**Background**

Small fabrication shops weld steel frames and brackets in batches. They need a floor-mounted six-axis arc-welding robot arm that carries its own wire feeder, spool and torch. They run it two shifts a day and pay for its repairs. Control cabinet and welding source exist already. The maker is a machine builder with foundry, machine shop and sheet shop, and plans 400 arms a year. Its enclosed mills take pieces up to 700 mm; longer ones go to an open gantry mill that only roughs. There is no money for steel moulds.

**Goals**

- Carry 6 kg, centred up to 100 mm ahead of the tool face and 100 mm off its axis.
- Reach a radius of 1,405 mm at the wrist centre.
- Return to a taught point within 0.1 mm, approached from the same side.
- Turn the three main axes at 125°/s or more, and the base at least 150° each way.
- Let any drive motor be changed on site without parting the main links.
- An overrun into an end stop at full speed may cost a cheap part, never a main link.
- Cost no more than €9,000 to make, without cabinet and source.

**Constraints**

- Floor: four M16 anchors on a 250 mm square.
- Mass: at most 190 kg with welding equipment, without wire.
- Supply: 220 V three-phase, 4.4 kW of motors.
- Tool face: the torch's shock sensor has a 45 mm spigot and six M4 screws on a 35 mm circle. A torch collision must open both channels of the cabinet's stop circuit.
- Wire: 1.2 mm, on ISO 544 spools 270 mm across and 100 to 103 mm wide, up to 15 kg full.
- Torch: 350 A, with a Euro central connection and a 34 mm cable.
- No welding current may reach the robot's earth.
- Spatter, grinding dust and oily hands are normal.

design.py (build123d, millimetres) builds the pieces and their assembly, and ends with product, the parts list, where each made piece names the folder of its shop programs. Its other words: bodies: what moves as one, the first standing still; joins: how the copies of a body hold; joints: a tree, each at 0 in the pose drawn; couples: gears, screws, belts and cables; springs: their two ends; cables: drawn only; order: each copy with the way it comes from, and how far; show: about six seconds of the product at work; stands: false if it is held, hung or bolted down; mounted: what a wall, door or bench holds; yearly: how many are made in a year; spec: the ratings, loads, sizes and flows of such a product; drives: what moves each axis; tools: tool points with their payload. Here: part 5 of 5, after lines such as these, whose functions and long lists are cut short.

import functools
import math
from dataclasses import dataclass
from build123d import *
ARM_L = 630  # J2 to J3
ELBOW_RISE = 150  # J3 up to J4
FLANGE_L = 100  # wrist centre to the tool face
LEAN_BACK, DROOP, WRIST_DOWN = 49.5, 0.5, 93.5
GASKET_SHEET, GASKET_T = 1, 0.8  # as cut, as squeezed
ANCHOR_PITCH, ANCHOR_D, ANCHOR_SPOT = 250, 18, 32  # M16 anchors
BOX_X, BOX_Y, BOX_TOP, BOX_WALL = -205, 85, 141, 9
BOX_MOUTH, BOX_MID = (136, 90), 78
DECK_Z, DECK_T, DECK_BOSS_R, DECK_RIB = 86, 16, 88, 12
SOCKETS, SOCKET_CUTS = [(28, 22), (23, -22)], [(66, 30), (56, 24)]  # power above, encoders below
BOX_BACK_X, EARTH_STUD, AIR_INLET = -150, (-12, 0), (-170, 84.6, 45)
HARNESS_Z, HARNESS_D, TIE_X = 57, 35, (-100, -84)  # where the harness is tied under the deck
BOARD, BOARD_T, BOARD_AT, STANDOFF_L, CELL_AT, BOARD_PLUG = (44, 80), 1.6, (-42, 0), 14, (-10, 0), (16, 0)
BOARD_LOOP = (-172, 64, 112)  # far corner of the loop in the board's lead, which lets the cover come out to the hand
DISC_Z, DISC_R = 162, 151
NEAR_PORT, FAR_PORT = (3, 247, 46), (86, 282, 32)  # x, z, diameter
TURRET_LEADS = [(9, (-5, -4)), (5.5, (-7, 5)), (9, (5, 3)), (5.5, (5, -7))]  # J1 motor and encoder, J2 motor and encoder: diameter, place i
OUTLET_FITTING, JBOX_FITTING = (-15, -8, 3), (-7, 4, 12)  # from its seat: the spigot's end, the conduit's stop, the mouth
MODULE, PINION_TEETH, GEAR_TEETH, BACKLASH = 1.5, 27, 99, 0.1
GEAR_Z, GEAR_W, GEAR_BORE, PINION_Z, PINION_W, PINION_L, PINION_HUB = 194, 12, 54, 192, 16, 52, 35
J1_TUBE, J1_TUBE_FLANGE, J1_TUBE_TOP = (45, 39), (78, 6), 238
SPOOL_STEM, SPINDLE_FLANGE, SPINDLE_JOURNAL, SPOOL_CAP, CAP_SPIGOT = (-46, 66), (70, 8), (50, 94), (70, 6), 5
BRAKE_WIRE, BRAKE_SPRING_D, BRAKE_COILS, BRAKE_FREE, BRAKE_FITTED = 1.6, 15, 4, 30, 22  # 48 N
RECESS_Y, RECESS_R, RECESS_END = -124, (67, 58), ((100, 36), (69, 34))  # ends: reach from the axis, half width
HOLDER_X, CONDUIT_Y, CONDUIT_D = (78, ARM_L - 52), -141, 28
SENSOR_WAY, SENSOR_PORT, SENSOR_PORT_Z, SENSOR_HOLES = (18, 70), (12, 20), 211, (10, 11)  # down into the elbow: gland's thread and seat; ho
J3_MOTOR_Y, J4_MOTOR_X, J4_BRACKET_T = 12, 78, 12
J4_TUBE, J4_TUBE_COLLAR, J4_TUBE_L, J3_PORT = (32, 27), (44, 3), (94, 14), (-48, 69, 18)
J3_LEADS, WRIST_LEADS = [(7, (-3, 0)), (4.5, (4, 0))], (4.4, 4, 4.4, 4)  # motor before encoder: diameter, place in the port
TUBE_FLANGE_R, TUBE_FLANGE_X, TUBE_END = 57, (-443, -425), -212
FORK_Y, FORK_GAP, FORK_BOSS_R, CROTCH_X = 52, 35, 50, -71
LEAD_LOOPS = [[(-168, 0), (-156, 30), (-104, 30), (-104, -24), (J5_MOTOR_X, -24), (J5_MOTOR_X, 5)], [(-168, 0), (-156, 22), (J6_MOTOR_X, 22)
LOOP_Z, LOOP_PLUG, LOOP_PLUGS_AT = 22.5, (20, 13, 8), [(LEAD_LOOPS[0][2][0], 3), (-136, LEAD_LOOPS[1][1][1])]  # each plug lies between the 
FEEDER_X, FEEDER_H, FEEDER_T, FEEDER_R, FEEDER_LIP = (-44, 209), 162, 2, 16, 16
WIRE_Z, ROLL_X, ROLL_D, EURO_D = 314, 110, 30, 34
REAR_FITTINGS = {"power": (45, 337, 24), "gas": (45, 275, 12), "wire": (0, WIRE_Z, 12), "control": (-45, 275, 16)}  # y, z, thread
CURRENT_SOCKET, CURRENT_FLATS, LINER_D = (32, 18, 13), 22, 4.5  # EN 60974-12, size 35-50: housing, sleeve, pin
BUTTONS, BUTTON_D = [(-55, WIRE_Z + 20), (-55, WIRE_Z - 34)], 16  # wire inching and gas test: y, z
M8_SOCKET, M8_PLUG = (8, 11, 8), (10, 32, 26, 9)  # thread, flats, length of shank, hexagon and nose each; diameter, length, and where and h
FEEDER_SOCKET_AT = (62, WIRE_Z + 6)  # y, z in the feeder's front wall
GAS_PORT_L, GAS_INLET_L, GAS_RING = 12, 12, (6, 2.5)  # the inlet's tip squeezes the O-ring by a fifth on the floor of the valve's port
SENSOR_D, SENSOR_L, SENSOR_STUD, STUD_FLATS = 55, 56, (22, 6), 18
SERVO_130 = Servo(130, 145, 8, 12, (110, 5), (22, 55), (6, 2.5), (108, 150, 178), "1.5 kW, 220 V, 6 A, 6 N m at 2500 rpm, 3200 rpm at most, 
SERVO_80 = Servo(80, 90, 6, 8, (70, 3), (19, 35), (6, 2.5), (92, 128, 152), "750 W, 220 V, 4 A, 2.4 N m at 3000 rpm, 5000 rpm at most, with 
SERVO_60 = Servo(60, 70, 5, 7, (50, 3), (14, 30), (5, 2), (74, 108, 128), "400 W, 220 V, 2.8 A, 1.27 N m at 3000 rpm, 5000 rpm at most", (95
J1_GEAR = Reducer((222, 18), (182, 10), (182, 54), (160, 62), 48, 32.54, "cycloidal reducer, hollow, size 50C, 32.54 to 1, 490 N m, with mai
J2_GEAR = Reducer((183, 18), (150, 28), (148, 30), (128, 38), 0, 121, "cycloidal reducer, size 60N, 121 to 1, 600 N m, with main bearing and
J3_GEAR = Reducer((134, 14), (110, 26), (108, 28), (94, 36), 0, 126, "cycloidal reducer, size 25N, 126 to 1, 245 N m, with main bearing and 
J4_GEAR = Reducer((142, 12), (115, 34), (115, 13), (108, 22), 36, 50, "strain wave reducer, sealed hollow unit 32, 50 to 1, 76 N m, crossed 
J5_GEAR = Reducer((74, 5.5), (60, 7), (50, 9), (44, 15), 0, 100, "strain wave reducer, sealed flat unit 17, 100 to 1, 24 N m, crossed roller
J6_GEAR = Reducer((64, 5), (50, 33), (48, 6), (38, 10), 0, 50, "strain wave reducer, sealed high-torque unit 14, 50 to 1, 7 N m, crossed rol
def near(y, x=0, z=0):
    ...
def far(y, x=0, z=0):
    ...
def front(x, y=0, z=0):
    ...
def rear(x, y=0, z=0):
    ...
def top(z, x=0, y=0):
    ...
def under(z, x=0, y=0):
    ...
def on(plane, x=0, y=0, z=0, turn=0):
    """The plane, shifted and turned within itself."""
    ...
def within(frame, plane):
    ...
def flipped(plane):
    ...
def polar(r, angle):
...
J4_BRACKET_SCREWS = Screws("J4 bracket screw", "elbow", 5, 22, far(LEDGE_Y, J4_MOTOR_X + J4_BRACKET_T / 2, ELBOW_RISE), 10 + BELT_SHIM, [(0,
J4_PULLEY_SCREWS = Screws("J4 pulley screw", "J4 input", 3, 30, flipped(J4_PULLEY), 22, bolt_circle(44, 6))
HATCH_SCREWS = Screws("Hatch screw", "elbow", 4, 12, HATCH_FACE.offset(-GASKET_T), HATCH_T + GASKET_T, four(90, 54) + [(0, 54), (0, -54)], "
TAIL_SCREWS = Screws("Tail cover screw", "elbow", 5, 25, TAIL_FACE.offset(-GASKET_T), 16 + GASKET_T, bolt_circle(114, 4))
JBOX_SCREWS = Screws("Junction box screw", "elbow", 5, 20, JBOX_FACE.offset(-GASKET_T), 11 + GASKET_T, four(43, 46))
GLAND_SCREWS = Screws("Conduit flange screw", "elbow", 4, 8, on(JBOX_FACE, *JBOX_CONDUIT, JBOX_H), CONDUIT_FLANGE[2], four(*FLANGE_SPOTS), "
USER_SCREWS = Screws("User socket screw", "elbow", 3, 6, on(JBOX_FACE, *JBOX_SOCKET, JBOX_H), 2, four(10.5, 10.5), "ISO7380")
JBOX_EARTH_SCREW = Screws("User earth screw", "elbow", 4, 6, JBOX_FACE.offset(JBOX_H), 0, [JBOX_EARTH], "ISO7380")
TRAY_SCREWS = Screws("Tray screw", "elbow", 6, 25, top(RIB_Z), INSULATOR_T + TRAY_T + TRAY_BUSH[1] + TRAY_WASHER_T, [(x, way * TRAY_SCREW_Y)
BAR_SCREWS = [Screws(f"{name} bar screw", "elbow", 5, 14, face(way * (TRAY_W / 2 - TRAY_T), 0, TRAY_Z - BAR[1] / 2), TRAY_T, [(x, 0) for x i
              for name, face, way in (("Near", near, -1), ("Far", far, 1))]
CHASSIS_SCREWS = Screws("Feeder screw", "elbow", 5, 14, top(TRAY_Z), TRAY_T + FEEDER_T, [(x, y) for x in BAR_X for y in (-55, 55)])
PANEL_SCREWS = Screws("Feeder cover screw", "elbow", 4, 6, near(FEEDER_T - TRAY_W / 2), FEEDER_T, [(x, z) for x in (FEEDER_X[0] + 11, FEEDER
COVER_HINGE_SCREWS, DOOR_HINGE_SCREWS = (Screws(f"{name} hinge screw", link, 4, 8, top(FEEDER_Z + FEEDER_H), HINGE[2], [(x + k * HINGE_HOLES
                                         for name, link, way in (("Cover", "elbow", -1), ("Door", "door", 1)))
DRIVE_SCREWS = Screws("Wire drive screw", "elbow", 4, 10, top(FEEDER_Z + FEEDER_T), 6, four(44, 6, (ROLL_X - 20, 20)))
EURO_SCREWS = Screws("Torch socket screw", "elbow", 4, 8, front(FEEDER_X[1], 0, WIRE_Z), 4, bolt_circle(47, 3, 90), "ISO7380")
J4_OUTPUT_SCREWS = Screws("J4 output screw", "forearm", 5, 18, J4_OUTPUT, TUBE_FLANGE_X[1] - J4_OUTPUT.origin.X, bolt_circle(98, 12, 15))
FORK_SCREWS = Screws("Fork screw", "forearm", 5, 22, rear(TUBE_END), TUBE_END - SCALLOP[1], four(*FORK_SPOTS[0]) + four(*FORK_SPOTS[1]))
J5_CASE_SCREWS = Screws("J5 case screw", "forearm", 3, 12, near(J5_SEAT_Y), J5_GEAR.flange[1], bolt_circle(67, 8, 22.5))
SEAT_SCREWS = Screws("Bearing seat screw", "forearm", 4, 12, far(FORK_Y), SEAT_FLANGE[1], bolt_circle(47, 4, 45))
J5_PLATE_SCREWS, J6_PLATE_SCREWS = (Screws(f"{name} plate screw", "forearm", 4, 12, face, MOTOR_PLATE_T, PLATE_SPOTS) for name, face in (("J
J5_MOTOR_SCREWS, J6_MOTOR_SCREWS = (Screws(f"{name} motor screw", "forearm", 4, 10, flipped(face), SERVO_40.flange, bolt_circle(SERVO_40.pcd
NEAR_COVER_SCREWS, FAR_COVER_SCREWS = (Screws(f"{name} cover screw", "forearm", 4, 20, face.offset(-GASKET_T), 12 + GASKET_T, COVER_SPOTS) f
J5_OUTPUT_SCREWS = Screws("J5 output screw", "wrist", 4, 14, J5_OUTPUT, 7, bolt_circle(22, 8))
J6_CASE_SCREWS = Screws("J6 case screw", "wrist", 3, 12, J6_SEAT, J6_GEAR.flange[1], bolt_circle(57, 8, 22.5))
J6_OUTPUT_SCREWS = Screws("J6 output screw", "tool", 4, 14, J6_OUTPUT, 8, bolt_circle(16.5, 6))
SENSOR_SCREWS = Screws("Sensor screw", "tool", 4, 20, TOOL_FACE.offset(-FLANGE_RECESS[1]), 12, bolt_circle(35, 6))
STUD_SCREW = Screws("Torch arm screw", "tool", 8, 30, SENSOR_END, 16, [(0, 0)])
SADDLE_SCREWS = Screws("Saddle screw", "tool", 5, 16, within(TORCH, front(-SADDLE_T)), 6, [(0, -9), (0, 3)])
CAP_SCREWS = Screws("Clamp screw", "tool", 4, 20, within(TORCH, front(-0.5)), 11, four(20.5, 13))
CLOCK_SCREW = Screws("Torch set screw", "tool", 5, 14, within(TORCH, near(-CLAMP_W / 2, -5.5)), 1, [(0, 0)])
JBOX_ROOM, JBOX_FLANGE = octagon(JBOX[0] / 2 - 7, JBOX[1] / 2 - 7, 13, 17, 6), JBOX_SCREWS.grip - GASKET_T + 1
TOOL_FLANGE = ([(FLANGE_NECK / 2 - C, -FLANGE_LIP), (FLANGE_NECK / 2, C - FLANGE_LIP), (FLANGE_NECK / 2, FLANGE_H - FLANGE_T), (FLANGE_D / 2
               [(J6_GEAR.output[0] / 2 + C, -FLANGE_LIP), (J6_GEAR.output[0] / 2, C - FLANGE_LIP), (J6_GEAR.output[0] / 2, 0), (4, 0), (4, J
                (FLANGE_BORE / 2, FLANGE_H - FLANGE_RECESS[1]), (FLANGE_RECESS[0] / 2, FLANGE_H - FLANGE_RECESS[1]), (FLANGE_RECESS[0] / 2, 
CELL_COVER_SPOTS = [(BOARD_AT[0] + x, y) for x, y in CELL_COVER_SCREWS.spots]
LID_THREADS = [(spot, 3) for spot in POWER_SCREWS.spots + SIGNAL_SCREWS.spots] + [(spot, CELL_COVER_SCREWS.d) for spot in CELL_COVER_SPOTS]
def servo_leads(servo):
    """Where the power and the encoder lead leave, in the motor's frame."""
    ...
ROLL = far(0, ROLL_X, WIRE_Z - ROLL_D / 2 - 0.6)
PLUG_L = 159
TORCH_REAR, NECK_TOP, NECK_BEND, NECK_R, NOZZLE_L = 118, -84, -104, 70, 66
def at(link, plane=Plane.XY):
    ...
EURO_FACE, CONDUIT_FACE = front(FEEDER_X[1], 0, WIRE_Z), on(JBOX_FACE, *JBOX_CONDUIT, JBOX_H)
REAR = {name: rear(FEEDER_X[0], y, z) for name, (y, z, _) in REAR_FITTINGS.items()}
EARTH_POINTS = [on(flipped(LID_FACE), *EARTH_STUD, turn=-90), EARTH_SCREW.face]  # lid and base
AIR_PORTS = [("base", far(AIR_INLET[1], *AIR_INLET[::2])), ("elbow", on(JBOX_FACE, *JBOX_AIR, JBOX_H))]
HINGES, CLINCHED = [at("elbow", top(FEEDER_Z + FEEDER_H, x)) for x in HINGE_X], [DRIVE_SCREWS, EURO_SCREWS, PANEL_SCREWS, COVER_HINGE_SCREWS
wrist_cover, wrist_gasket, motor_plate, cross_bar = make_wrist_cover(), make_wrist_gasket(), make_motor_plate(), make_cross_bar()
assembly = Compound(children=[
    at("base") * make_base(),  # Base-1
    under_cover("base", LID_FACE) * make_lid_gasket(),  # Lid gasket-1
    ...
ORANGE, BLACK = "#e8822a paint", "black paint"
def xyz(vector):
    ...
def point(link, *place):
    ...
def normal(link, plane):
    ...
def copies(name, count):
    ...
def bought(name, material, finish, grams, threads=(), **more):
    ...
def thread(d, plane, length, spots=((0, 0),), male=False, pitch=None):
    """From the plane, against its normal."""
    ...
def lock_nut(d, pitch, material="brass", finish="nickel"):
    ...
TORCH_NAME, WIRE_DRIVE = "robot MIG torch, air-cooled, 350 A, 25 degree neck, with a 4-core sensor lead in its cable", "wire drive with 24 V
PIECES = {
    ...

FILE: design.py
    "Gas valve": bought("solenoid valve for shielding gas, 24 V 5 W", "brass", "black plastic", 140, thread(REAR_FITTINGS["gas"][2], top(0), GAS_PORT_L, pitch=1)),
    "Shock sensor": bought("torch shock sensor with two break contacts, 24 V", "aluminium", BLACK, 520, thread(8, top(SENSOR_L + SENSOR_STUD[1]), STUD_SCREW.depth)),
    "Sensor socket": bought("panel connector M8, 4 poles, keyed, insulated, 30 V 4 A", "brass", "nickel", 7, [t for z in (0, 2 * M8_SOCKET[2]) for t in thread(M8_SOCKET[0], top(z), M8_SOCKET[2], male=True, pitch=1)]),
    "Sensor plug": bought("angled cable connector M8, 4 poles, keyed, with coupling nut, 30 V 4 A", "PA6", "black plastic", 8, thread(M8_SOCKET[0], top(M8_SOCKET[2]), M8_SOCKET[2], pitch=1)),
    "Sensor socket nut": lock_nut(M8_SOCKET[0], 1),
    "Torch body": bought(TORCH_NAME, "brass and PA6", "black plastic", 520, thread(M8_SOCKET[0], TORCH_SOCKET_FACE, M8_SOCKET[2] + 1, pitch=1)),
    "Neck nut": bought(TORCH_NAME, "brass", "nickel", 25),
    "Torch neck": bought(TORCH_NAME, "copper", "black plastic", 70),
    "Gas nozzle": bought(TORCH_NAME, "copper", "nickel", 45),
    "Contact tip": bought(TORCH_NAME, "copper", "copper", 22),
}


def servo_case(size, k=1):
    return [f"Servo {size} {part}-{k}" for part in ("stator", "brake", "encoder")]


def wrist_pulley(k):
    return [f"Wrist pulley-{k}", f"Wrist pulley set screws-{k}"]


def mitre_gear(k):
    return [f"Mitre gear-{k}", f"Mitre gear set screws-{k}"]


def single(*names):
    return [f"{name}-1" for name in names]


TORCH_PARTS = single("Torch body", "Neck nut", "Torch neck", "Gas nozzle", "Contact tip")
CURRENT_PARTS = single("Current socket housing", "Current socket")
REAR_PARTS, REAR_NUTS = single("Gas inlet", "Wire inlet", "Control socket"), single("Current socket nut", "Wire inlet nut", "Control socket nut")
DRIVE_NUTS, EURO_NUTS, PANEL_NUTS, COVER_NUTS, DOOR_NUTS = (copies("Clinch nut", sum(len(s.spots) for s in CLINCHED[:k + 1]))[-len(screws.spots):] for k, screws in enumerate(CLINCHED))
CHASSIS_NUTS, HINGE_LEAVES = DRIVE_NUTS + EURO_NUTS + PANEL_NUTS, copies("Hinge fixed leaf", 2) + copies("Hinge moving leaf", 2)
BODIES = {
    "base": single("Base"),
    "turret": single("Turret", "J1 reducer case", "J1 O-ring", "J1 shaft seal", "J2 reducer case", "J2 O-ring", "Stop dog", "Cable cover", "Cable cover gasket", "Conduit grommet", "Turret grommet",
                     "Outlet flange", "Spool bracket", "Spindle", "Brake felt", "Spindle cap", "Spindle pin", "Spool screw", "Spool spring", "Spool nut", "Wire guide")
    + servo_case(130) + servo_case(130, 2) + [c for name in ("Servo 130 O-ring", "Grease nipple", "Vent plug", "Stop dog dowel", "J1 buffer") for c in copies(name, 2)],
    "J1 input": single("J1 reducer input", "Centre gear"),
    "J1 rotor": single("Servo 130 rotor", "Pinion", "Pinion washer"),
    "J2 rotor": ["Servo 130 rotor-2", "J2 reducer input-1"],
    "spool": single("Wire spool"),
    "lower arm": single("Lower arm", "J2 reducer output", "J3 reducer output") + ["Drain plug-2", "Drain plug-3"]
    + [c for name in ("Conduit holder", "J2 buffer", "J3 buffer", "Hub O-ring") for c in copies(name, 2)],
    "elbow": single("Elbow housing", "J3 reducer case", "J3 O-ring", "Servo 80 O-ring", "J3 grommet", "J4 reducer case", "J4 O-ring", "J4 belt", "J4 motor bracket", "Hatch", "Tail cover", "Junction box",
                    "Hatch gasket", "Tail gasket", "Junction box gasket", "Conduit flange", "User socket", "Blind cap", "Tray", "Feeder chassis", "Wire drive", "Torch socket", "Torch plug", "Gas valve", "Feeder cover")
    + servo_case(80) + servo_case(60) + ["Grease nipple-3", "Vent plug-3", "Air fitting-2"] + copies("Belt shim", 2) + copies("Cross bar", 2) + HINGE_LEAVES[:2] + REAR_PARTS + REAR_NUTS
    + copies("Push button", 2) + copies("Button nut", 2) + CHASSIS_NUTS + COVER_NUTS + CURRENT_PARTS + single("Sensor gland", "Feeder grommet") + copies("Tray insulator", 2) + copies("Tray bush", 4)
    + copies("Tray washer", 4) + single("Gas O-ring", "Sensor socket nut") + ["Sensor socket-2", "Sensor plug-2"],
    "door": single("Feeder door", "Latch housing", "Latch nut") + HINGE_LEAVES[2:] + DOOR_NUTS,
    "latch": single("Latch cam", "Latch wing"),
    "J3 rotor": single("Servo 80 rotor", "J3 reducer input"),
    "J4 input": single("J4 reducer input", "J4 large pulley"),
    "J4 rotor": single("Servo 60 rotor", "J4 small pulley", "J4 pulley set screws"),
    "feed roll": single("Feed roll"),
    "forearm": single("Forearm tube", "J4 reducer output", "J4 cable tube", "Wrist fork", "Wrist grommet", "J5 reducer case", "J5 belt", "J6 belt", "Bearing seat", "Wrist bearing inner ring", "Fork dowel", "Preload washer")
    + servo_case(40) + servo_case(40, 2) + [c for name in ("Motor plate", "Shaft bearing outer ring", "Wrist gasket", "Wrist cover", "Wrist motor plug") for c in copies(name, 2)],
    "J5 rotor": ["Servo 40 rotor-1"] + wrist_pulley(1),
    "J5 input": single("J5 reducer input") + wrist_pulley(2),
    "J6 rotor": ["Servo 40 rotor-2"] + wrist_pulley(3),
    "J6 shaft": single("J6 shaft", "Shaft shim") + wrist_pulley(4) + mitre_gear(1) + copies("Shaft bearing inner ring", 2) + copies("J6 shaft key", 2),
    "wrist": single("Wrist body", "J5 reducer output", "Wrist bearing outer ring", "J6 reducer case"),
    "J6 input": single("J6 reducer input") + mitre_gear(2),
    "tool": single("Tool flange", "J6 reducer output", "Dowel", "Shock sensor", "Torch arm", "Saddle", "Clamp cap", "Sensor socket", "Sensor plug") + TORCH_PARTS,
}
for screws in SCREW_SETS:
    BODIES[screws.link] += screws.names()


def hinge(name, parent, child, link, plane, **more):
    return {"name": name, "type": "hinge", "on": parent, "moves": child, "at": xyz(at(link, plane).position), "axis": normal(link, plane), **more}


def shaft(body, parent, plane):
    return hinge(body, parent, body, parent, plane)


def reduced(axis, body, ratio, moved):
    return {"follows": body, "drive": axis, "ratio": ratio, "between": reducer_unit(axis, ("input", moved)), "unit": True}


def drive(axis, size, k, rated, peak, speed, **more):
    return {"joint": axis, "by": [f"Servo {size} stator-{k}", f"Servo {size} rotor-{k}"], "rated": rated, "peak": peak, "speed": speed, "brake": True, **more}


# ---- Order of assembly
UP, DOWN, NEAR, FAR, AHEAD, BEHIND = top(0), under(0), near(0), far(0), front(0), rear(0)


def put(names, link="base", plane=None, travel=0):
    step = {"put": [names] if isinstance(names, str) else names}
    return {**step, "from": normal(link, plane), "travel": travel} if plane else step


def screw(screws, travel=0):
    return put(screws.names(), screws.link, screws.face, travel or screws.length + 30)


def screw_from_side(screws, travel=0):
    """Each is brought over its hole from the side, then driven."""
    frame = Plane(at(screws.link, screws.face))
    return [{"put": [name], "path": [xyz(frame.z_dir * (travel or screws.length + 1)), xyz((frame.x_dir * x + frame.y_dir * y).normalized() * 80)]} for name, (x, y) in zip(screws.names(), screws.spots)]


def laid(name):
    return {"put": [name], "in_place": "wound"}  # an O-ring is stretched into its groove, an endless belt slipped over its pulleys


def clinch(nuts, screws):
    return put(nuts, screws.link, flipped(screws.face), 10)


def group(name, *steps):
    return {"group": name, "steps": list(steps)}


def servo_unit(size, k=1):
    return put(servo_case(size, k) + [f"Servo {size} rotor-{k}"])


def reducer_unit(axis, parts=("case", "output", "input")):
    return single(*[f"{axis} reducer {part}" for part in parts])


def bearing(name, k=1):
    return [f"{name} bearing outer ring-{k}", f"{name} bearing inner ring-{k}"]


def wrist_motor(axis, k, face, screws):
    return group(f"{axis} motor", servo_unit(40, k), put(f"Motor plate-{k}", "forearm", face, 30), screw(screws), put(wrist_pulley(2 * k - 1), "forearm", face, 30))


ORDER = [
    put("Base-1"), put("Drain plug-1", "base", J1_OUTLET, 20), put("Stop post-1", "base", UP, 20), screw(STOP_SCREWS),
    group("J1 reducer", put(reducer_unit("J1")), laid("J1 O-ring-1"), put(single("J1 face O-ring", "J1 drain O-ring"), "base", DOWN, 10), put("Centre gear-1", "base", UP, 30), screw(GEAR_SCREWS)),
    group("turret", put("Turret-1"), put("J1 shaft seal-1", "base", DOWN, 100), put("@J1 reducer", "base", DOWN, 100), screw(J1_CASE_SCREWS)),
    put("@turret", "base", UP, 150), screw(J1_OUTPUT_SCREWS, 140),
    group("J1 tube", put("J1 cable tube-1"), laid("J1 tube O-ring-1")), put("@J1 tube", "base", DOWN, 260), screw(J1_TUBE_SCREWS, 120),
    group("stop dog", put("Stop dog-1"), put("J1 buffer-1", "base", NEAR, 20), put("J1 buffer-2", "base", FAR, 20), *map(screw, BUFFER_SCREWS)),
    put("@stop dog", "base", AHEAD, 60), screw(DOG_SCREWS), put(copies("Stop dog dowel", 2), "base", UP, 30),
    group("J1 motor", servo_unit(130), put("Servo 130 O-ring-1", "base", DOWN, 70), put("Pinion-1", "base", DOWN, 70), put("Pinion washer-1", "base", DOWN, 20), screw(PINION_SCREW)),
    put("@J1 motor", "base", UP, 300), screw(J1_MOTOR_SCREWS, 220),
    group("J2 reducer", put(reducer_unit("J2", ("case", "output"))), laid("J2 O-ring-1"), put("Hub O-ring-1", "base", NEAR, 10)), put("@J2 reducer", "base", NEAR, 120), screw(J2_CASE_SCREWS),
    group("J2 motor", servo_unit(130, 2), put("Servo 130 O-ring-2", "base", NEAR, 70), put("J2 reducer input-1", "base", NEAR, 70), screw(J2_INPUT_SCREW)),
    put("@J2 motor", "base", FAR, 280), screw(J2_MOTOR_SCREWS, 220),
    put(["Grease nipple-1", "Vent plug-1"], "base", UP, 40), put(["Grease nipple-2", "Vent plug-2"], "base", FAR, 40),
    put(single("Turret grommet", "Air fitting"), "base", FAR, 30),
    group("lower arm", put("Lower arm-1"), put(["Drain plug-2", "Drain plug-3"], "base", NEAR, 60),
          *[put(name, "lower arm", face, 30) for name, (face, _) in zip(copies("J2 buffer", 2) + copies("J3 buffer", 2), LUGS)]),
    put("@lower arm", "base", NEAR, 60), screw(J2_OUTPUT_SCREWS, 90),

    group("J3 reducer", put(reducer_unit("J3", ("case", "output"))), laid("J3 O-ring-1"), put("Hub O-ring-2", "base", NEAR, 10)),
    group("J3 motor", servo_unit(80), put("Servo 80 O-ring-1", "base", NEAR, 50), put("J3 reducer input-1", "base", NEAR, 50), screw(J3_INPUT_SCREW)),
    group("J4 reducer", put(reducer_unit("J4")), laid("J4 O-ring-1"), put("J4 large pulley-1", "elbow", BEHIND, 30), screw(J4_PULLEY_SCREWS)),
    group("J4 motor", servo_unit(60), put("J4 motor bracket-1", "elbow", AHEAD, 50), screw(J4_MOTOR_SCREWS), put(single("J4 small pulley", "J4 pulley set screws"), "elbow", AHEAD, 40)),
    group("elbow", put("Elbow housing-1"), put("@J3 reducer", "base", NEAR, 120), screw(J3_CASE_SCREWS), put("@J3 motor", "base", FAR, 180), screw(J3_MOTOR_SCREWS, 180),
          put(["Grease nipple-3", "Vent plug-3", "J3 grommet-1"], "base", FAR, 40), put("Sensor gland-1", "elbow", UP, 30), put("@J4 reducer", "elbow", AHEAD, 100), screw(J4_CASE_SCREWS),
          put(copies("Belt shim", 2), "base", FAR, 40), put("@J4 motor", "base", FAR, 100), laid("J4 belt-1"), screw(J4_BRACKET_SCREWS)),
    put("@elbow", "base", FAR, 60), screw(J3_OUTPUT_SCREWS, 90), put(copies("Conduit holder", 2), "base", NEAR, 60), screw(HOLDER_SCREWS, 60),

    group("forearm", put("Forearm tube-1"), put("J4 cable tube-1", "elbow", BEHIND, 40)), put("@forearm", "elbow", AHEAD, 140), *screw_from_side(J4_OUTPUT_SCREWS),
    group("wrist body", put("Wrist body-1"), put(bearing("Wrist"), "base", FAR, 20)),
    # Both bearings are pressed onto the shaft by their inner rings; their outer rings slide in the seat
    group("gear shaft", put("J6 shaft-1"), put(bearing("Shaft"), "base", FAR, 50), put("J6 shaft key-1", "forearm", AHEAD, 10), put(mitre_gear(1), "base", NEAR, 30)),
    group("J6 shaft", put("Bearing seat-1"), put("@gear shaft", "base", NEAR, 70), put("Preload washer-1", "base", FAR, 30), put(bearing("Shaft", 2), "base", FAR, 30),
          put("Shaft shim-1", "base", FAR, 30), put("J6 shaft key-2", "forearm", AHEAD, 30)),
    group("J6 reducer", put(reducer_unit("J6")), put(mitre_gear(2), "wrist", UP, 30)),  # the mitre gears' closed room is packed with grease for life
    wrist_motor("J5", 1, J5_PLATE, J5_MOTOR_SCREWS), wrist_motor("J6", 2, J6_PLATE, J6_MOTOR_SCREWS),
    group("wrist", put("Wrist fork-1"), put(single("Wrist grommet", "Fork dowel"), "forearm", BEHIND, 20),
          *[{"put": [name], "path": [[12 * v for v in normal("forearm", way)], [100 * v for v in normal("forearm", FAR)]]} for name, way in zip(copies("Wrist motor plug", 2), (DOWN, UP))],
          put("@wrist body", "forearm", AHEAD, 120), put(reducer_unit("J5"), "base", NEAR, 50), screw(J5_CASE_SCREWS), screw(J5_OUTPUT_SCREWS, 110),
          put("@J6 shaft", "base", FAR, 70), screw(SEAT_SCREWS), put("@J6 reducer", "wrist", DOWN, 70), screw(J6_CASE_SCREWS),
          put("@J5 motor", "base", NEAR, 130), screw(J5_PLATE_SCREWS), put("@J6 motor", "base", FAR, 130), screw(J6_PLATE_SCREWS),
          put(wrist_pulley(2), "base", NEAR, 30), put(wrist_pulley(4), "base", FAR, 30), laid("J5 belt-1"), laid("J6 belt-1"),
          put("Tool flange-1", "wrist", DOWN, 30), screw(J6_OUTPUT_SCREWS, 60), put("Dowel-1", "wrist", DOWN, 30)),
    put("@wrist", "forearm", AHEAD, 40), *screw_from_side(FORK_SCREWS, 80),

    put("Wrist gasket-1", "base", NEAR, 40), put("Wrist cover-1", "base", NEAR, 40), screw(NEAR_COVER_SCREWS),
    put("Wrist gasket-2", "base", FAR, 40), put("Wrist cover-2", "base", FAR, 40), screw(FAR_COVER_SCREWS),
    put("Hatch gasket-1", "base", FAR, 20), put("Hatch-1", "base", FAR, 20), screw(HATCH_SCREWS),
    put("Tail gasket-1", "elbow", BEHIND, 30), put("Tail cover-1", "elbow", BEHIND, 30), screw(TAIL_SCREWS, 90),
    put("Junction box gasket-1", "base", NEAR, 30), put("Junction box-1", "base", NEAR, 30), screw(JBOX_SCREWS),
    put(single("Conduit flange", "User socket", "Blind cap") + ["Air fitting-2"], "base", NEAR, 30), screw(GLAND_SCREWS), screw(USER_SCREWS), screw(JBOX_EARTH_SCREW),
    group("outlet", put("Outlet flange-1"), put("Conduit grommet-1", "base", flipped(OUTLET_SCREWS.face), 20)),
    group("cable cover", put("Cable cover-1"), put("@outlet", "base", OUTLET_SCREWS.face, 20), screw(OUTLET_SCREWS)),
    put("Cable cover gasket-1", "base", NEAR, 30), put("@cable cover", "base", NEAR, 30), screw(CABLE_COVER_SCREWS),
    group("harness bracket", put("Harness bracket-1"), *[{"put": [name], "in_place": "tied"} for name in copies("Cable tie", 2)]), put("@harness bracket", "base", BEHIND, 150), screw(TONGUE_SCREWS, 70),
    put("Earth washer-2", "base", BEHIND, 70), put("Earth terminal-2", "base", BEHIND, 70), screw(EARTH_SCREW, 70),
    group("board", put("Battery board-1"), put("Backup cell-1", "base", AHEAD, 20)),
    group("lid", put("Lid-1"), put("Earth stud-1", "base", BEHIND, 30), put(single("Power socket", "Encoder socket"), "base", BEHIND, 40), screw(POWER_SCREWS), screw(SIGNAL_SCREWS),
          *[put(name, "base", AHEAD, 30) for name in single("Earth washer", "Earth terminal", "Earth nut")]),
    put("Lid gasket-1", "base", BEHIND, 20), put("@lid", "base", BEHIND, 50), screw(LID_SCREWS),
    group("battery cover", put("Battery cover-1"), put(copies("Standoff", 4), "base", BEHIND, 30), put("@board", "base", AHEAD, 30), screw(BOARD_SCREWS)),
    put("Battery cover gasket-1", "base", BEHIND, 20), put("@battery cover", "base", BEHIND, 50), screw(CELL_COVER_SCREWS),

    group("spool holder", put("Spool bracket-1"), put(single("Spindle", "Wire guide"), "base", FAR, 20), screw(SPINDLE_SCREWS), screw(GUIDE_SCREWS), put(single("Spindle pin", "Spool screw"), "base", FAR, 30)),
    put("@spool holder", "base", FAR, 60), screw(SPOOL_PLATE_SCREWS), put("Wire spool-1", "base", FAR, 160), *[put(name, "base", FAR, 60) for name in single("Brake felt", "Spindle cap", "Spool spring", "Spool nut")],
    group("tray", put("Tray-1"), put(copies("Cross bar", 2), "elbow", DOWN, 30), *map(screw, BAR_SCREWS)),
    put(copies("Tray insulator", 2), "elbow", UP, 20), put("@tray", "elbow", UP, 60), *[put(copies(name, 4), "elbow", UP, 20) for name in ("Tray bush", "Tray washer")], screw(TRAY_SCREWS),
    group("chassis", put("Feeder chassis-1"), clinch(DRIVE_NUTS, DRIVE_SCREWS), clinch(EURO_NUTS, EURO_SCREWS), clinch(PANEL_NUTS, PANEL_SCREWS), put("Feeder grommet-1", "elbow", UP, 20)),
    put("@chassis", "elbow", UP, 30), screw(CHASSIS_SCREWS, 180), put(single("Wire drive", "Feed roll"), "elbow", UP, 180), screw(DRIVE_SCREWS, 180),
    put("Sensor socket-2", "elbow", AHEAD, 20), put("Sensor socket nut-1", "elbow", BEHIND, 16), group("gas valve", put("Gas valve-1"), put("Gas O-ring-1", "elbow", BEHIND, 20)),
    put("Torch socket-1", "elbow", AHEAD, 90), screw(EURO_SCREWS), put("@gas valve", "elbow", UP, 180), put(REAR_PARTS, "elbow", BEHIND, 30), put(CURRENT_PARTS, "elbow", BEHIND, 40),
    put(REAR_NUTS[0], "elbow", AHEAD, 32), put(REAR_NUTS[1:], "elbow", AHEAD, 16),
    put(copies("Push button", 2), "elbow", AHEAD, 30), put(copies("Button nut", 2), "elbow", BEHIND, 22),
    group("feeder cover", put("Feeder cover-1"), clinch(COVER_NUTS, COVER_HINGE_SCREWS)), put("@feeder cover", "base", NEAR, 100), screw(PANEL_SCREWS),
    group("door", put("Feeder door-1"), clinch(DOOR_NUTS, DOOR_HINGE_SCREWS), put("Latch housing-1", "base", FAR, 20), put("Latch nut-1", "base", NEAR, 20), put("Latch cam-1", "base", NEAR, 30),
          put("Latch wing-1", "base", FAR, 20)),
    {"put": ["@door"], "path": [[15 * v for v in normal("elbow", BEHIND)], [100 * v for v in normal("elbow", FAR)]]},
    put(HINGE_LEAVES, "elbow", UP, 20), screw(COVER_HINGE_SCREWS), screw(DOOR_HINGE_SCREWS),
    put("Shock sensor-1", "wrist", DOWN, 30), screw(SENSOR_SCREWS, 90),
    group("torch holder", put("Torch arm-1"), put("Saddle-1", "wrist", within(TORCH, AHEAD), 30), screw(SADDLE_SCREWS)), put("@torch holder", "wrist", DOWN, 30), screw(STUD_SCREW),
    put(TORCH_PARTS, "wrist", within(TORCH, AHEAD), 60), put("Clamp cap-1", "wrist", within(TORCH, AHEAD), 40), screw(CAP_SCREWS), screw(CLOCK_SCREW), put("Torch plug-1", "elbow", AHEAD, 30),
    put("Sensor socket-1", *SENSOR_SOCKETS[0], 20), *[put(name, *socket, 20) for name, socket in zip(copies("Sensor plug", 2), SENSOR_SOCKETS)],
]

# ---- Cables. A route is a row of corners (body, place); laid, it is a row of (body, place, heading).
def via(body, *places):
    return [(body, (LINK[body] * Pos(place)).position) for place in places]


def rounded(route, r):
    """Each corner becomes a bend of radius r, or as near that as its legs allow."""
    legs = [b - a for (_, a), (_, b) in zip(route, route[1:])]
    turns = [0] + [math.tan(math.radians(a.get_angle(b)) / 2) + 1e-6 for a, b in zip(legs, legs[1:])] + [0]
    nodes = [(*route[0], legs[0].normalized())]
    for k in range(1, len(legs)):
        (body, corner), before, after = route[k], legs[k - 1].normalized(), legs[k].normalized()
        reach = turns[k] * min(r, legs[k - 1].length / (turns[k - 1] + turns[k]), legs[k].length / (turns[k] + turns[k + 1]))
        nodes += [(body, corner - before * reach, before), (body, corner + after * reach, after)]
    nodes.append((*route[-1], legs[-1].normalized()))
    return [node for node, last in zip(nodes, [None] + nodes) if last is None or (node[1] - last[1]).length > 2]


def beside(nodes, offset):
    """A strand of a bundle: it keeps its place beside the middle through every bend."""
    strand, offset = [], Vector(offset)
    for (body, place, heading), (_, _, last) in zip(nodes, nodes[:1] + nodes):
        if last.cross(heading).length > 1e-6:
            offset = offset.rotate(Axis((0, 0, 0), last.cross(heading)), last.get_angle(heading))
        strand.append((body, place + offset, heading))
    return strand


def onward(nodes, reach, route, r):
    """Straight on for so far, then along the route."""
    body, place, heading = nodes[-1]
    return nodes + rounded([(body, place), (body, place + heading * reach), *route], r)[1:]


def cable(d, nodes, finish="black rubber"):
    return {"d": d, "finish": finish, "through": [[body, xyz(place), xyz(heading)] for body, place, heading in nodes]}

def lead_end(link, face, servo, k, heading, reach):
    """The last leg into a motor's power (k = 0) or encoder plug, against the heading in the motor's frame."""
    plug = Vector(servo_leads(servo)[k])
    return via(link, *[face.from_local_coords(plug + Vector(heading) * t) for t in (reach, 0)])


SOCKET_X, POWER_Z, SIGNAL_Z = BOX_X - GASKET_T + 19, BOX_MID + SOCKETS[0][1], BOX_MID + SOCKETS[1][1]


def from_base(d, start, place):
    """From its first corners, through the ties, to its place in the J1 tube."""
    (x, y), z = place, HARNESS_Z - place[0]
    return rounded(via("base", *start, (TIE_X[0] - 13, y, z), (x, y, z), (x, y, DECK_Z + 10)), 3.2 * d)


def power_pin(y):
    return [(SOCKET_X, y, POWER_Z), (SOCKET_X + 19, y, POWER_Z), (SOCKET_X + 45, y, 45)]


def signal_pin(y, row):
    return [(x, y - 3, SIGNAL_Z + 6 * row) for x in (SOCKET_X, BOX_BACK_X)]


def turret_lead(lead, start, place, face, round_motor=()):
    d, port = TURRET_LEADS[lead]
    (x, z), y = (FAR_PORT[0] + port[0], FAR_PORT[1] + port[1]), -44 - port[0]
    route = via("turret", (*place, J1_TUBE_TOP + 6), (*place, z + 14), (x - 42, y, z + 14), (x, y, z), (x, 39, z), *round_motor)
    return cable(d, from_base(d, start, place) + rounded(route + lead_end("turret", face, SERVO_130, lead % 2, (0, 0, 1), 36), 3.3 * d))


BUNDLE_AT, BUNDLE_R, BUNDLE_SLOTS = (-8, 0), 7, 9
OUTLET_STOP, OUTLET_END = (OUTLET_SCREWS.face.offset(z).origin for z in OUTLET_FITTING[1:])
CONDUIT = rounded(via("turret", OUTLET_END, OUTLET_SCREWS.face.offset(41).origin, (100, -144, 294))
                  + via("lower arm", (-103, -273, 6), (40, CONDUIT_Y, 0), (RECESS_END[0][0] + 20, CONDUIT_Y, 0)), 74)
CONDUIT += rounded(via("lower arm", (ARM_L - RECESS_END[1][0] - 20, CONDUIT_Y, 0), (ARM_L - 15, CONDUIT_Y, 0))
                   + via("elbow", (-14, -197, 24), (77, -333, 26), CONDUIT_FACE.offset(115).origin, CONDUIT_FACE.offset(4).origin), 64)
TRUNK = rounded(via("turret", (*BUNDLE_AT, J1_TUBE_TOP + 6), (*BUNDLE_AT, 286), (-2, -46, 280), OUTLET_SCREWS.face.offset(-57).origin, OUTLET_END), 23)[:-1] + CONDUIT
TRUNK += rounded(via("elbow", CONDUIT_FACE.offset(-14).origin, (104, -46, 140), (66, -44, 140)), 30)[:1]


def arm_lead(d, start, slot, reach, route, finish="black rubber", end=()):
    """Through J1, the conduit and the junction box; slot: its place round the bundle's middle."""
    offset = polar(BUNDLE_R, 360 * slot / BUNDLE_SLOTS) if slot is not None else (0, 0)
    place = BUNDLE_AT[0] + offset[0], BUNDLE_AT[1] + offset[1]
    return cable(d, from_base(d, start, place) + onward(beside(TRUNK, offset), reach, route, 3.4 * d) + list(end), finish)


def j3_lead(k):
    x, z = J3_PORT[0] + J3_LEADS[k][1][0], J3_PORT[1]
    return via("elbow", (10, -40, 132 + 7 * k), (x, -30, z), (x, 36, z)) + lead_end("elbow", J3_MOTOR, SERVO_80, k, (0, 0, 1), 28)


def j4_lead(k):
    return via("elbow", (52, -42, ELBOW_RISE + 22 - 44 * k), (52, 20, ELBOW_RISE + 16 - 32 * k)) + lead_end("elbow", J4_MOTOR, SERVO_60, k, (0, 0, 1), 18)


def wrist_lead(way, start):
    """On through J4 and the wrist's grommet, round the loop and through the plug."""
    d, (y, z) = WRIST_WAYS[way]
    level = math.copysign(LOOP_Z, z)
    through_j4 = via("elbow", (0, y - 42, ELBOW_RISE + z), (0, y, ELBOW_RISE + z), (J4_MOTOR_X, y, ELBOW_RISE + z)) + via("forearm", (TUBE_END - 40, y, z))
    loop = via("forearm", (TUBE_END - 20, 0, z), (TUBE_END + 10, 0, z), (TUBE_END + 26, 0, level), *[(*corner, level) for corner in LEAD_LOOPS[way // 2]])
    return arm_lead(d, start, 3 + way, 36, through_j4, end=beside(rounded(loop, 16.5), (0, y, 0)))


def feeder_lead(d, fitting, inside, aside, *places, finish="black rubber"):
    return cable(d, rounded(via("elbow", on(REAR[fitting], aside, 0, -inside).origin, *places), 3.4 * d), finish)


def euro_pin(angle, reach):
    return [EURO_FACE.from_local_coords((*polar(r, angle), -15)) for r in (reach, 16.5)]


def earth_wire(face, *corners):
    """From a terminal's tail to the power socket's earth contact."""
    tail = [face.from_local_coords((0, reach, 2.2)) for reach in (16, 27)]
    return cable(3.4, rounded(via("base", *tail, *corners, (SOCKET_X + 24, -4, POWER_Z + 5), (SOCKET_X, -4, POWER_Z + 5)), 12), "green plastic")


def backup_lead():
    """From the battery board's plug, round its loop, to the encoder socket."""
    plug, (x, y, z), pin_z = BOARD_FACE.from_local_coords((*BOARD_PLUG, 8)), BOARD_LOOP, SIGNAL_Z + 6
    loop = (x, plug.Y, plug.Z), (x, plug.Y, z), (x, y, z), (SOCKET_X + 24, y, pin_z)
    return cable(4, rounded(via("base", plug, *loop, (SOCKET_X + 24, 0, pin_z), (SOCKET_X, 0, pin_z)), 14))


def sensor_plug(k, reach):
    """The first leg out of the plug at the torch (k = 0) or at the feeder."""
    link, face = SENSOR_SOCKETS[k]
    return via(link, *[face.from_local_coords((M8_PLUG[3] + x, 0, M8_SOCKET[2] + M8_PLUG[2])) for x in (0, reach)])


SENSOR_GLAND = TOOL_FACE.from_local_coords((SENSOR_D / 2 + 6, 0, 16))
SENSOR_LEAD = rounded(via("tool", SENSOR_GLAND, SENSOR_GLAND + Vector(8, 0, 0), (72, 0, -122)) + sensor_plug(0, 8)[::-1], 40)
TORCH_END = TORCH.offset(TORCH_REAR).origin
PLUG_END = EURO_FACE.offset(PLUG_L).origin
BESIDE_GUARD, IN_SLEEVE = 22.5, 12  # the sensor's lead lies along the torch plug's kink guard, then in the torch cable's sleeve
SLEEVE_LEAD = rounded(sensor_plug(1, FEEDER_SOCKET_AT[0] - M8_PLUG[3] - BESIDE_GUARD) + via("elbow", *[PLUG_END + Vector(x, y, 0) for x, y in ((4, BESIDE_GUARD), (24, IN_SLEEVE), (80, IN_SLEEVE))]), 20)
SLEEVE_LEAD += rounded(via("tool", *[TORCH.from_local_coords((0, IN_SLEEVE, TORCH_REAR + z)) for z in (4, 0)]), 0)
# Supply, from the cabinet by the base's two sockets; fuses, drives and the stop circuit are in the cabinet:
#   220 V three-phase, 20 A: six servo drives. J1 and J2 6 A each (15 A peak) on 4 x 1.5 mm2, J3 4 A (10 A) on 4 x 0.75, J4 2.8 A (8.4 A) on 4 x 0.5, J5 and J6 1 A (3 A) on 4 x 0.3.
#   24 V, 5 A: six brakes, each on its own relay and on two more cores of its motor's lead; the two-channel stop circuit drops drives and brake relays.
#   5 V, 1 A: six encoders, each on a shielded lead to its drive's input; 3.6 V from the battery board, spliced in behind the socket, keeps their turns counted.
#   24 V, 1 A: the user line to the junction box's socket.
#   The shock sensor's two break contacts lie in the stop circuit's two channels, on pins 1-2 and 3-4 of its 4-pole plugs: by the socket on the torch, a 4-core lead of their own
#   in the torch cable's sleeve, the socket on the feeder, its lead into the elbow, and four cores of the user line. The Euro connection's two control pins stay unused.
#   The power socket carries 18 phases and 12 brake cores, the encoder socket 24 encoder, 8 user and 4 stop cores; neither takes the other's plug.
#   Earth: base and lid each have a wire of their own; turret, elbow and forearm take theirs from the fourth core of the motors bolted to them.
# From the welding source, by the feeder's rear fittings: 350 A to the torch; 24 V, 4 A to the wire drive and gas valve.
#   The two push buttons go back to its inputs by the control socket.
#   Wire, drive and both current sockets are insulated from the feeder's chassis, and the tray from the elbow: no welding current reaches the robot's earth.
#   Its hose pack, the wire and the liner from spool to feeder are the user's, and are not fitted to the robot as it is sold.
# The elbow's and wrist's leads have plugs in the junction box, the wrist's another in the fork; each is drawn in one length
CABLES = [
    turret_lead(0, power_pin(-54), (11, -5.5), J1_MOTOR, [(FAR_PORT[0], 178, 286)]),  # J1 motor and brake
    turret_lead(1, signal_pin(-9, -1), (3, -13), J1_MOTOR, [(FAR_PORT[0] - 8, 190, 298)]),  # J1 encoder
    turret_lead(2, power_pin(-44), (11, 5.5), J2_MOTOR),  # J2 motor and brake
    turret_lead(3, signal_pin(-3, -1), (3, 13), J2_MOTOR),  # J2 encoder
    arm_lead(J3_LEADS[0][0], power_pin(-35), None, 36, j3_lead(0)),  # J3 motor and brake
    arm_lead(J3_LEADS[1][0], signal_pin(3, -1), 0, 36, j3_lead(1)),  # J3 encoder
    arm_lead(5, power_pin(-28), 1, 32, j4_lead(0)),  # J4 motor and brake
    arm_lead(4.5, signal_pin(-9, 0), 2, 32, j4_lead(1)),  # J4 encoder
    wrist_lead(0, power_pin(-23)),  # J5 motor and brake
    wrist_lead(1, signal_pin(-3, 0)),  # J5 encoder
    wrist_lead(2, power_pin(-18)),  # J6 motor and brake
    wrist_lead(3, signal_pin(3, 0)),  # J6 encoder
    arm_lead(5, signal_pin(-3, 1), 7, 26, via("elbow", *[USER_SCREWS.face.offset(z).origin for z in (-40, -10)])),  # user line, with the shock sensor's four cores
    arm_lead(4, [AIR_PORTS[0][1].offset(z).origin for z in (-9, -55)], 8, 30, via("elbow", *[AIR_PORTS[1][1].offset(z).origin for z in (-44, -9)]), "blue plastic"),  # user's air hose
    cable(CONDUIT_D, [("turret", OUTLET_STOP, CONDUIT[0][2]), *CONDUIT], "black plastic"),  # one conduit, from the cable cover through the lower arm to the junction box
    cable(34, rounded(via("elbow", PLUG_END, PLUG_END + Vector(80, 0, 0)), 0) + rounded(via("tool", TORCH.offset(TORCH_REAR + 4).origin, TORCH_END), 0)),  # torch cable with wire, gas and current, free between its ends
    cable(5, SENSOR_LEAD),  # shock sensor, four cores, to its plug on the torch
    cable(8, SENSOR_LEAD[3:6]),  # its sleeve against spatter
    cable(4, SLEEVE_LEAD),  # the same four cores, from the torch to their plug on the feeder
    backup_lead(),  # encoders' backup
    earth_wire(EARTH_POINTS[0], (SOCKET_X + 24, -13.5, BOX_MID)),  # lid's earth
    earth_wire(EARTH_POINTS[1], (BOX_BACK_X - 3, -4, 121)),  # base's earth
    feeder_lead(14.5, "power", 30, 0, (40, 45, 337), *euro_pin(45, 66)),  # welding current, H01N2-D 50 mm2
    feeder_lead(8, "gas", 50, 0, (60, 45, 275), *euro_pin(315, 55), finish="clear"),  # gas, from the valve
    feeder_lead(LINER_D, "wire", -8, 0, (ROLL_X - 50, 0, WIRE_Z), finish="white plastic"),  # wire liner, right through the inlet
    feeder_lead(5, "control", 14, 0, (10, -45, 275), (10, -48, ROLL.origin.Z + 7)),  # wire drive's motor
    feeder_lead(3, "control", 14, -4.5, (-8, -40, 275), (-8, -6, 284), (-24, 14, 300), (-24, 32, 300)),  # gas valve's coil
    cable(4, rounded(via("elbow", *[FEEDER_SOCKET_FACE.offset(-z).origin for z in (M8_SOCKET[2], 40)], (150, SENSOR_WAY[1], 264), (*SENSOR_WAY, 264), (*SENSOR_WAY, 189), (SENSOR_WAY[0], -22, 189),
                         *[on(USER_SCREWS.face, -6, -2, z).origin for z in (-64, -10)]), 13)),  # shock sensor's contacts, from their socket on the feeder to the user line
    *[cable(3, rounded(via("elbow", (FEEDER_X[1] - 20, y, z), (156 - 6 * k, y, z), (156 - 6 * k, y - 8 + 4 * k, 258), (4, y - 8 + 4 * k, 258), (-16, -47 + 4 * k, 271), (-30, -47 + 4 * k, 271)), 10))
      for k, (y, z) in enumerate(BUTTONS)],  # push buttons
]

SEAM = [(-27, 117, -104, 14, -29, -40), (-16, 88, -53, 5, -57, -20), (-1, 75, -31, -3, -65, 0), (16, 68, -21, -9, -67, 20), (35, 68, -21, -14, -66, 40)]


def pose(angles, seconds, feed=None):
    move = {f"J{k + 1}": angle for k, angle in enumerate(angles)}
    return {"move": {**move, "feed roll": feed}, "seconds": seconds, "steady": True} if feed else {"move": move, "seconds": seconds}


product = {
    "name": "Six-axis arc-welding robot, 6 kg, 1405 mm",
    "yearly": 400,
    "pieces": PIECES,
    "bodies": BODIES,
    "joins": [*[[name, "Battery cover-1", "press"] for name in copies("Standoff", 4)], ["Backup cell-1", "Battery board-1", "solder"], ["J1 shaft seal-1", "Turret-1", "press"],
              ["Conduit grommet-1", "Outlet flange-1", "press"], ["Turret grommet-1", "Turret-1", "press"], ["J3 grommet-1", "Elbow housing-1", "press"], ["Wrist grommet-1", "Wrist fork-1", "press"],
              ["Earth stud-1", "Lid-1", "press"], *[[name, "Harness bracket-1", "tie"] for name in copies("Cable tie", 2)],
              *[[name, sheet, "press"] for nuts, sheet in ((CHASSIS_NUTS, "Feeder chassis-1"), (COVER_NUTS, "Feeder cover-1"), (DOOR_NUTS, "Feeder door-1")) for name in nuts],  # clinched: the sheet flows into their grooves
              *[[name, "J6 shaft-1", "press"] for name in copies("Shaft bearing inner ring", 2)], *[[name, "Turret-1", "press"] for name in copies("Stop dog dowel", 2)],
              ["Fork dowel-1", "Wrist fork-1", "press"], ["Spindle pin-1", "Spindle-1", "press"], ["Feeder grommet-1", "Feeder chassis-1", "press"],
              ["Wrist bearing outer ring-1", "Wrist body-1", "press"], ["Dowel-1", "Tool flange-1", "press"], ["Clamp cap-1", "Torch body-1", "clamp"]],
    "joints": [
        hinge("J1", "base", "turret", "base", top(DISC_Z), range=[-170, 170]),
        hinge("J2", "turret", "lower arm", "lower arm", flipped(J2_OUTPUT), range=[LEAN_BACK - 80, LEAN_BACK + 150]),
        hinge("J3", "lower arm", "elbow", "lower arm", flipped(J3_OUTPUT), range=[-95 - LEAN_BACK - DROOP, 72 - LEAN_BACK - DROOP]),
        hinge("J4", "elbow", "forearm", "forearm", J4_OUTPUT, range=[-170, 170]),
        hinge("J5", "forearm", "wrist", "forearm", J5_OUTPUT, range=[-122 - WRIST_DOWN, 122 - WRIST_DOWN]),
        hinge("J6", "wrist", "tool", "wrist", J6_OUTPUT, range=[-220, 220]),
        shaft("J1 input", "turret", top(GEAR_Z)), shaft("J1 rotor", "turret", flipped(J1_MOTOR)), shaft("J2 rotor", "turret", flipped(J2_MOTOR)), shaft("J3 rotor", "elbow", flipped(J3_MOTOR)),
        shaft("J4 input", "elbow", J4_SEAT), shaft("J4 rotor", "elbow", J4_MOTOR), shaft("J5 input", "forearm", J5_SEAT), shaft("J5 rotor", "forearm", flipped(J5_MOTOR)),
        shaft("J6 input", "wrist", J6_SEAT), shaft("J6 shaft", "wrist", far(FORK_GAP)), shaft("J6 rotor", "forearm", J6_MOTOR),
        shaft("feed roll", "elbow", ROLL), hinge("spool", "turret", "spool", "turret", SPOOL_FACE, holds_by=["Brake felt-1", "Wire spool-1"]),
        hinge("door", "elbow", "door", "elbow", HINGE_AXIS, range=[0, 180], after={"latch": 90}, holds_by=["Latch cam-1", "Feeder chassis-1"]),  # open, it lies past centre on its hinges' leaves
        hinge("latch", "door", "latch", "elbow", flipped(LATCH), range=[0, 90], holds_by=["Latch cam-1", "Latch housing-1"]),
    ],
    "couples": [
        reduced("J1", "J1 input", -J1_GEAR.ratio, "case"), {"follows": "J1 rotor", "drive": "J1 input", "ratio": -GEAR_TEETH / PINION_TEETH, "between": single("Pinion", "Centre gear")},
        reduced("J2", "J2 rotor", J2_GEAR.ratio, "output"), reduced("J3", "J3 rotor", -J3_GEAR.ratio, "case"),
        reduced("J4", "J4 input", -J4_GEAR.ratio, "output"), {"follows": "J4 rotor", "drive": "J4 input", "between": single("J4 small pulley", "J4 large pulley"), "belt": "J4 belt-1"},
        reduced("J5", "J5 input", -J5_GEAR.ratio, "output"), {"follows": "J5 rotor", "drive": "J5 input", "between": ["Wrist pulley-1", "Wrist pulley-2"], "belt": "J5 belt-1"},
        reduced("J6", "J6 input", -J6_GEAR.ratio, "output"), {"follows": "J6 shaft", "drive": "J6 input", "ratio": -1, "between": copies("Mitre gear", 2)},
        {"follows": "J6 rotor", "drive": "J6 shaft", "between": ["Wrist pulley-3", "Wrist pulley-4"], "belt": "J6 belt-1"},
    ],
    "drives": [drive("J1", 130, 1, 490, 1225, 158), drive("J2", 130, 2, 600, 1500, 145), drive("J3", 80, 1, 245, 612, 140),
               drive("J4", 60, 1, 36, 108, 217), drive("J5", 40, 1, 21, 54, 172), drive("J6", 40, 2, 7, 23, 500, **{"with": "J5"}),
               {"joint": "feed roll", "by": single("Wire drive", "Feed roll"), "rated": 1.5, "peak": 4, "speed": 1270, "brake": False}],
    "springs": [{"copy": "Spool spring-1", **{end: ["turret", xyz(CAP_FACE.offset(SPOOL_CAP[1] + along).origin)] for end, along in (("from", 0), ("to", BRAKE_FITTED))}}],
    "tools": [{"on": "Tool flange-1", "at": point("tool", 0, 0, -FLANGE_L), "payload_kg": 6}],
    "cables": CABLES,
    "order": ORDER,
    "show": [pose(SEAM[0], 1.6), *[pose(angles, 0.75, 360 * (k + 1)) for k, angles in enumerate(SEAM[1:])], pose([0] * 6, 1.4)],
    "stands": False,
    "mounted": ["Base-1"],
    "spec": {"grams": 172000, "volts": 220, "watts": 4400, "mates": [["Base-1", f"holes {ANCHOR_PITCH}"], ["Tool flange-1", "PCD 35"]],
             "flows": [{"of": "argon", "bar": 3, "in": point("elbow", *REAR["gas"].offset(24).origin), "out": point("elbow", *REAR["gas"].offset(-48).origin), "bore": 3}]},
}
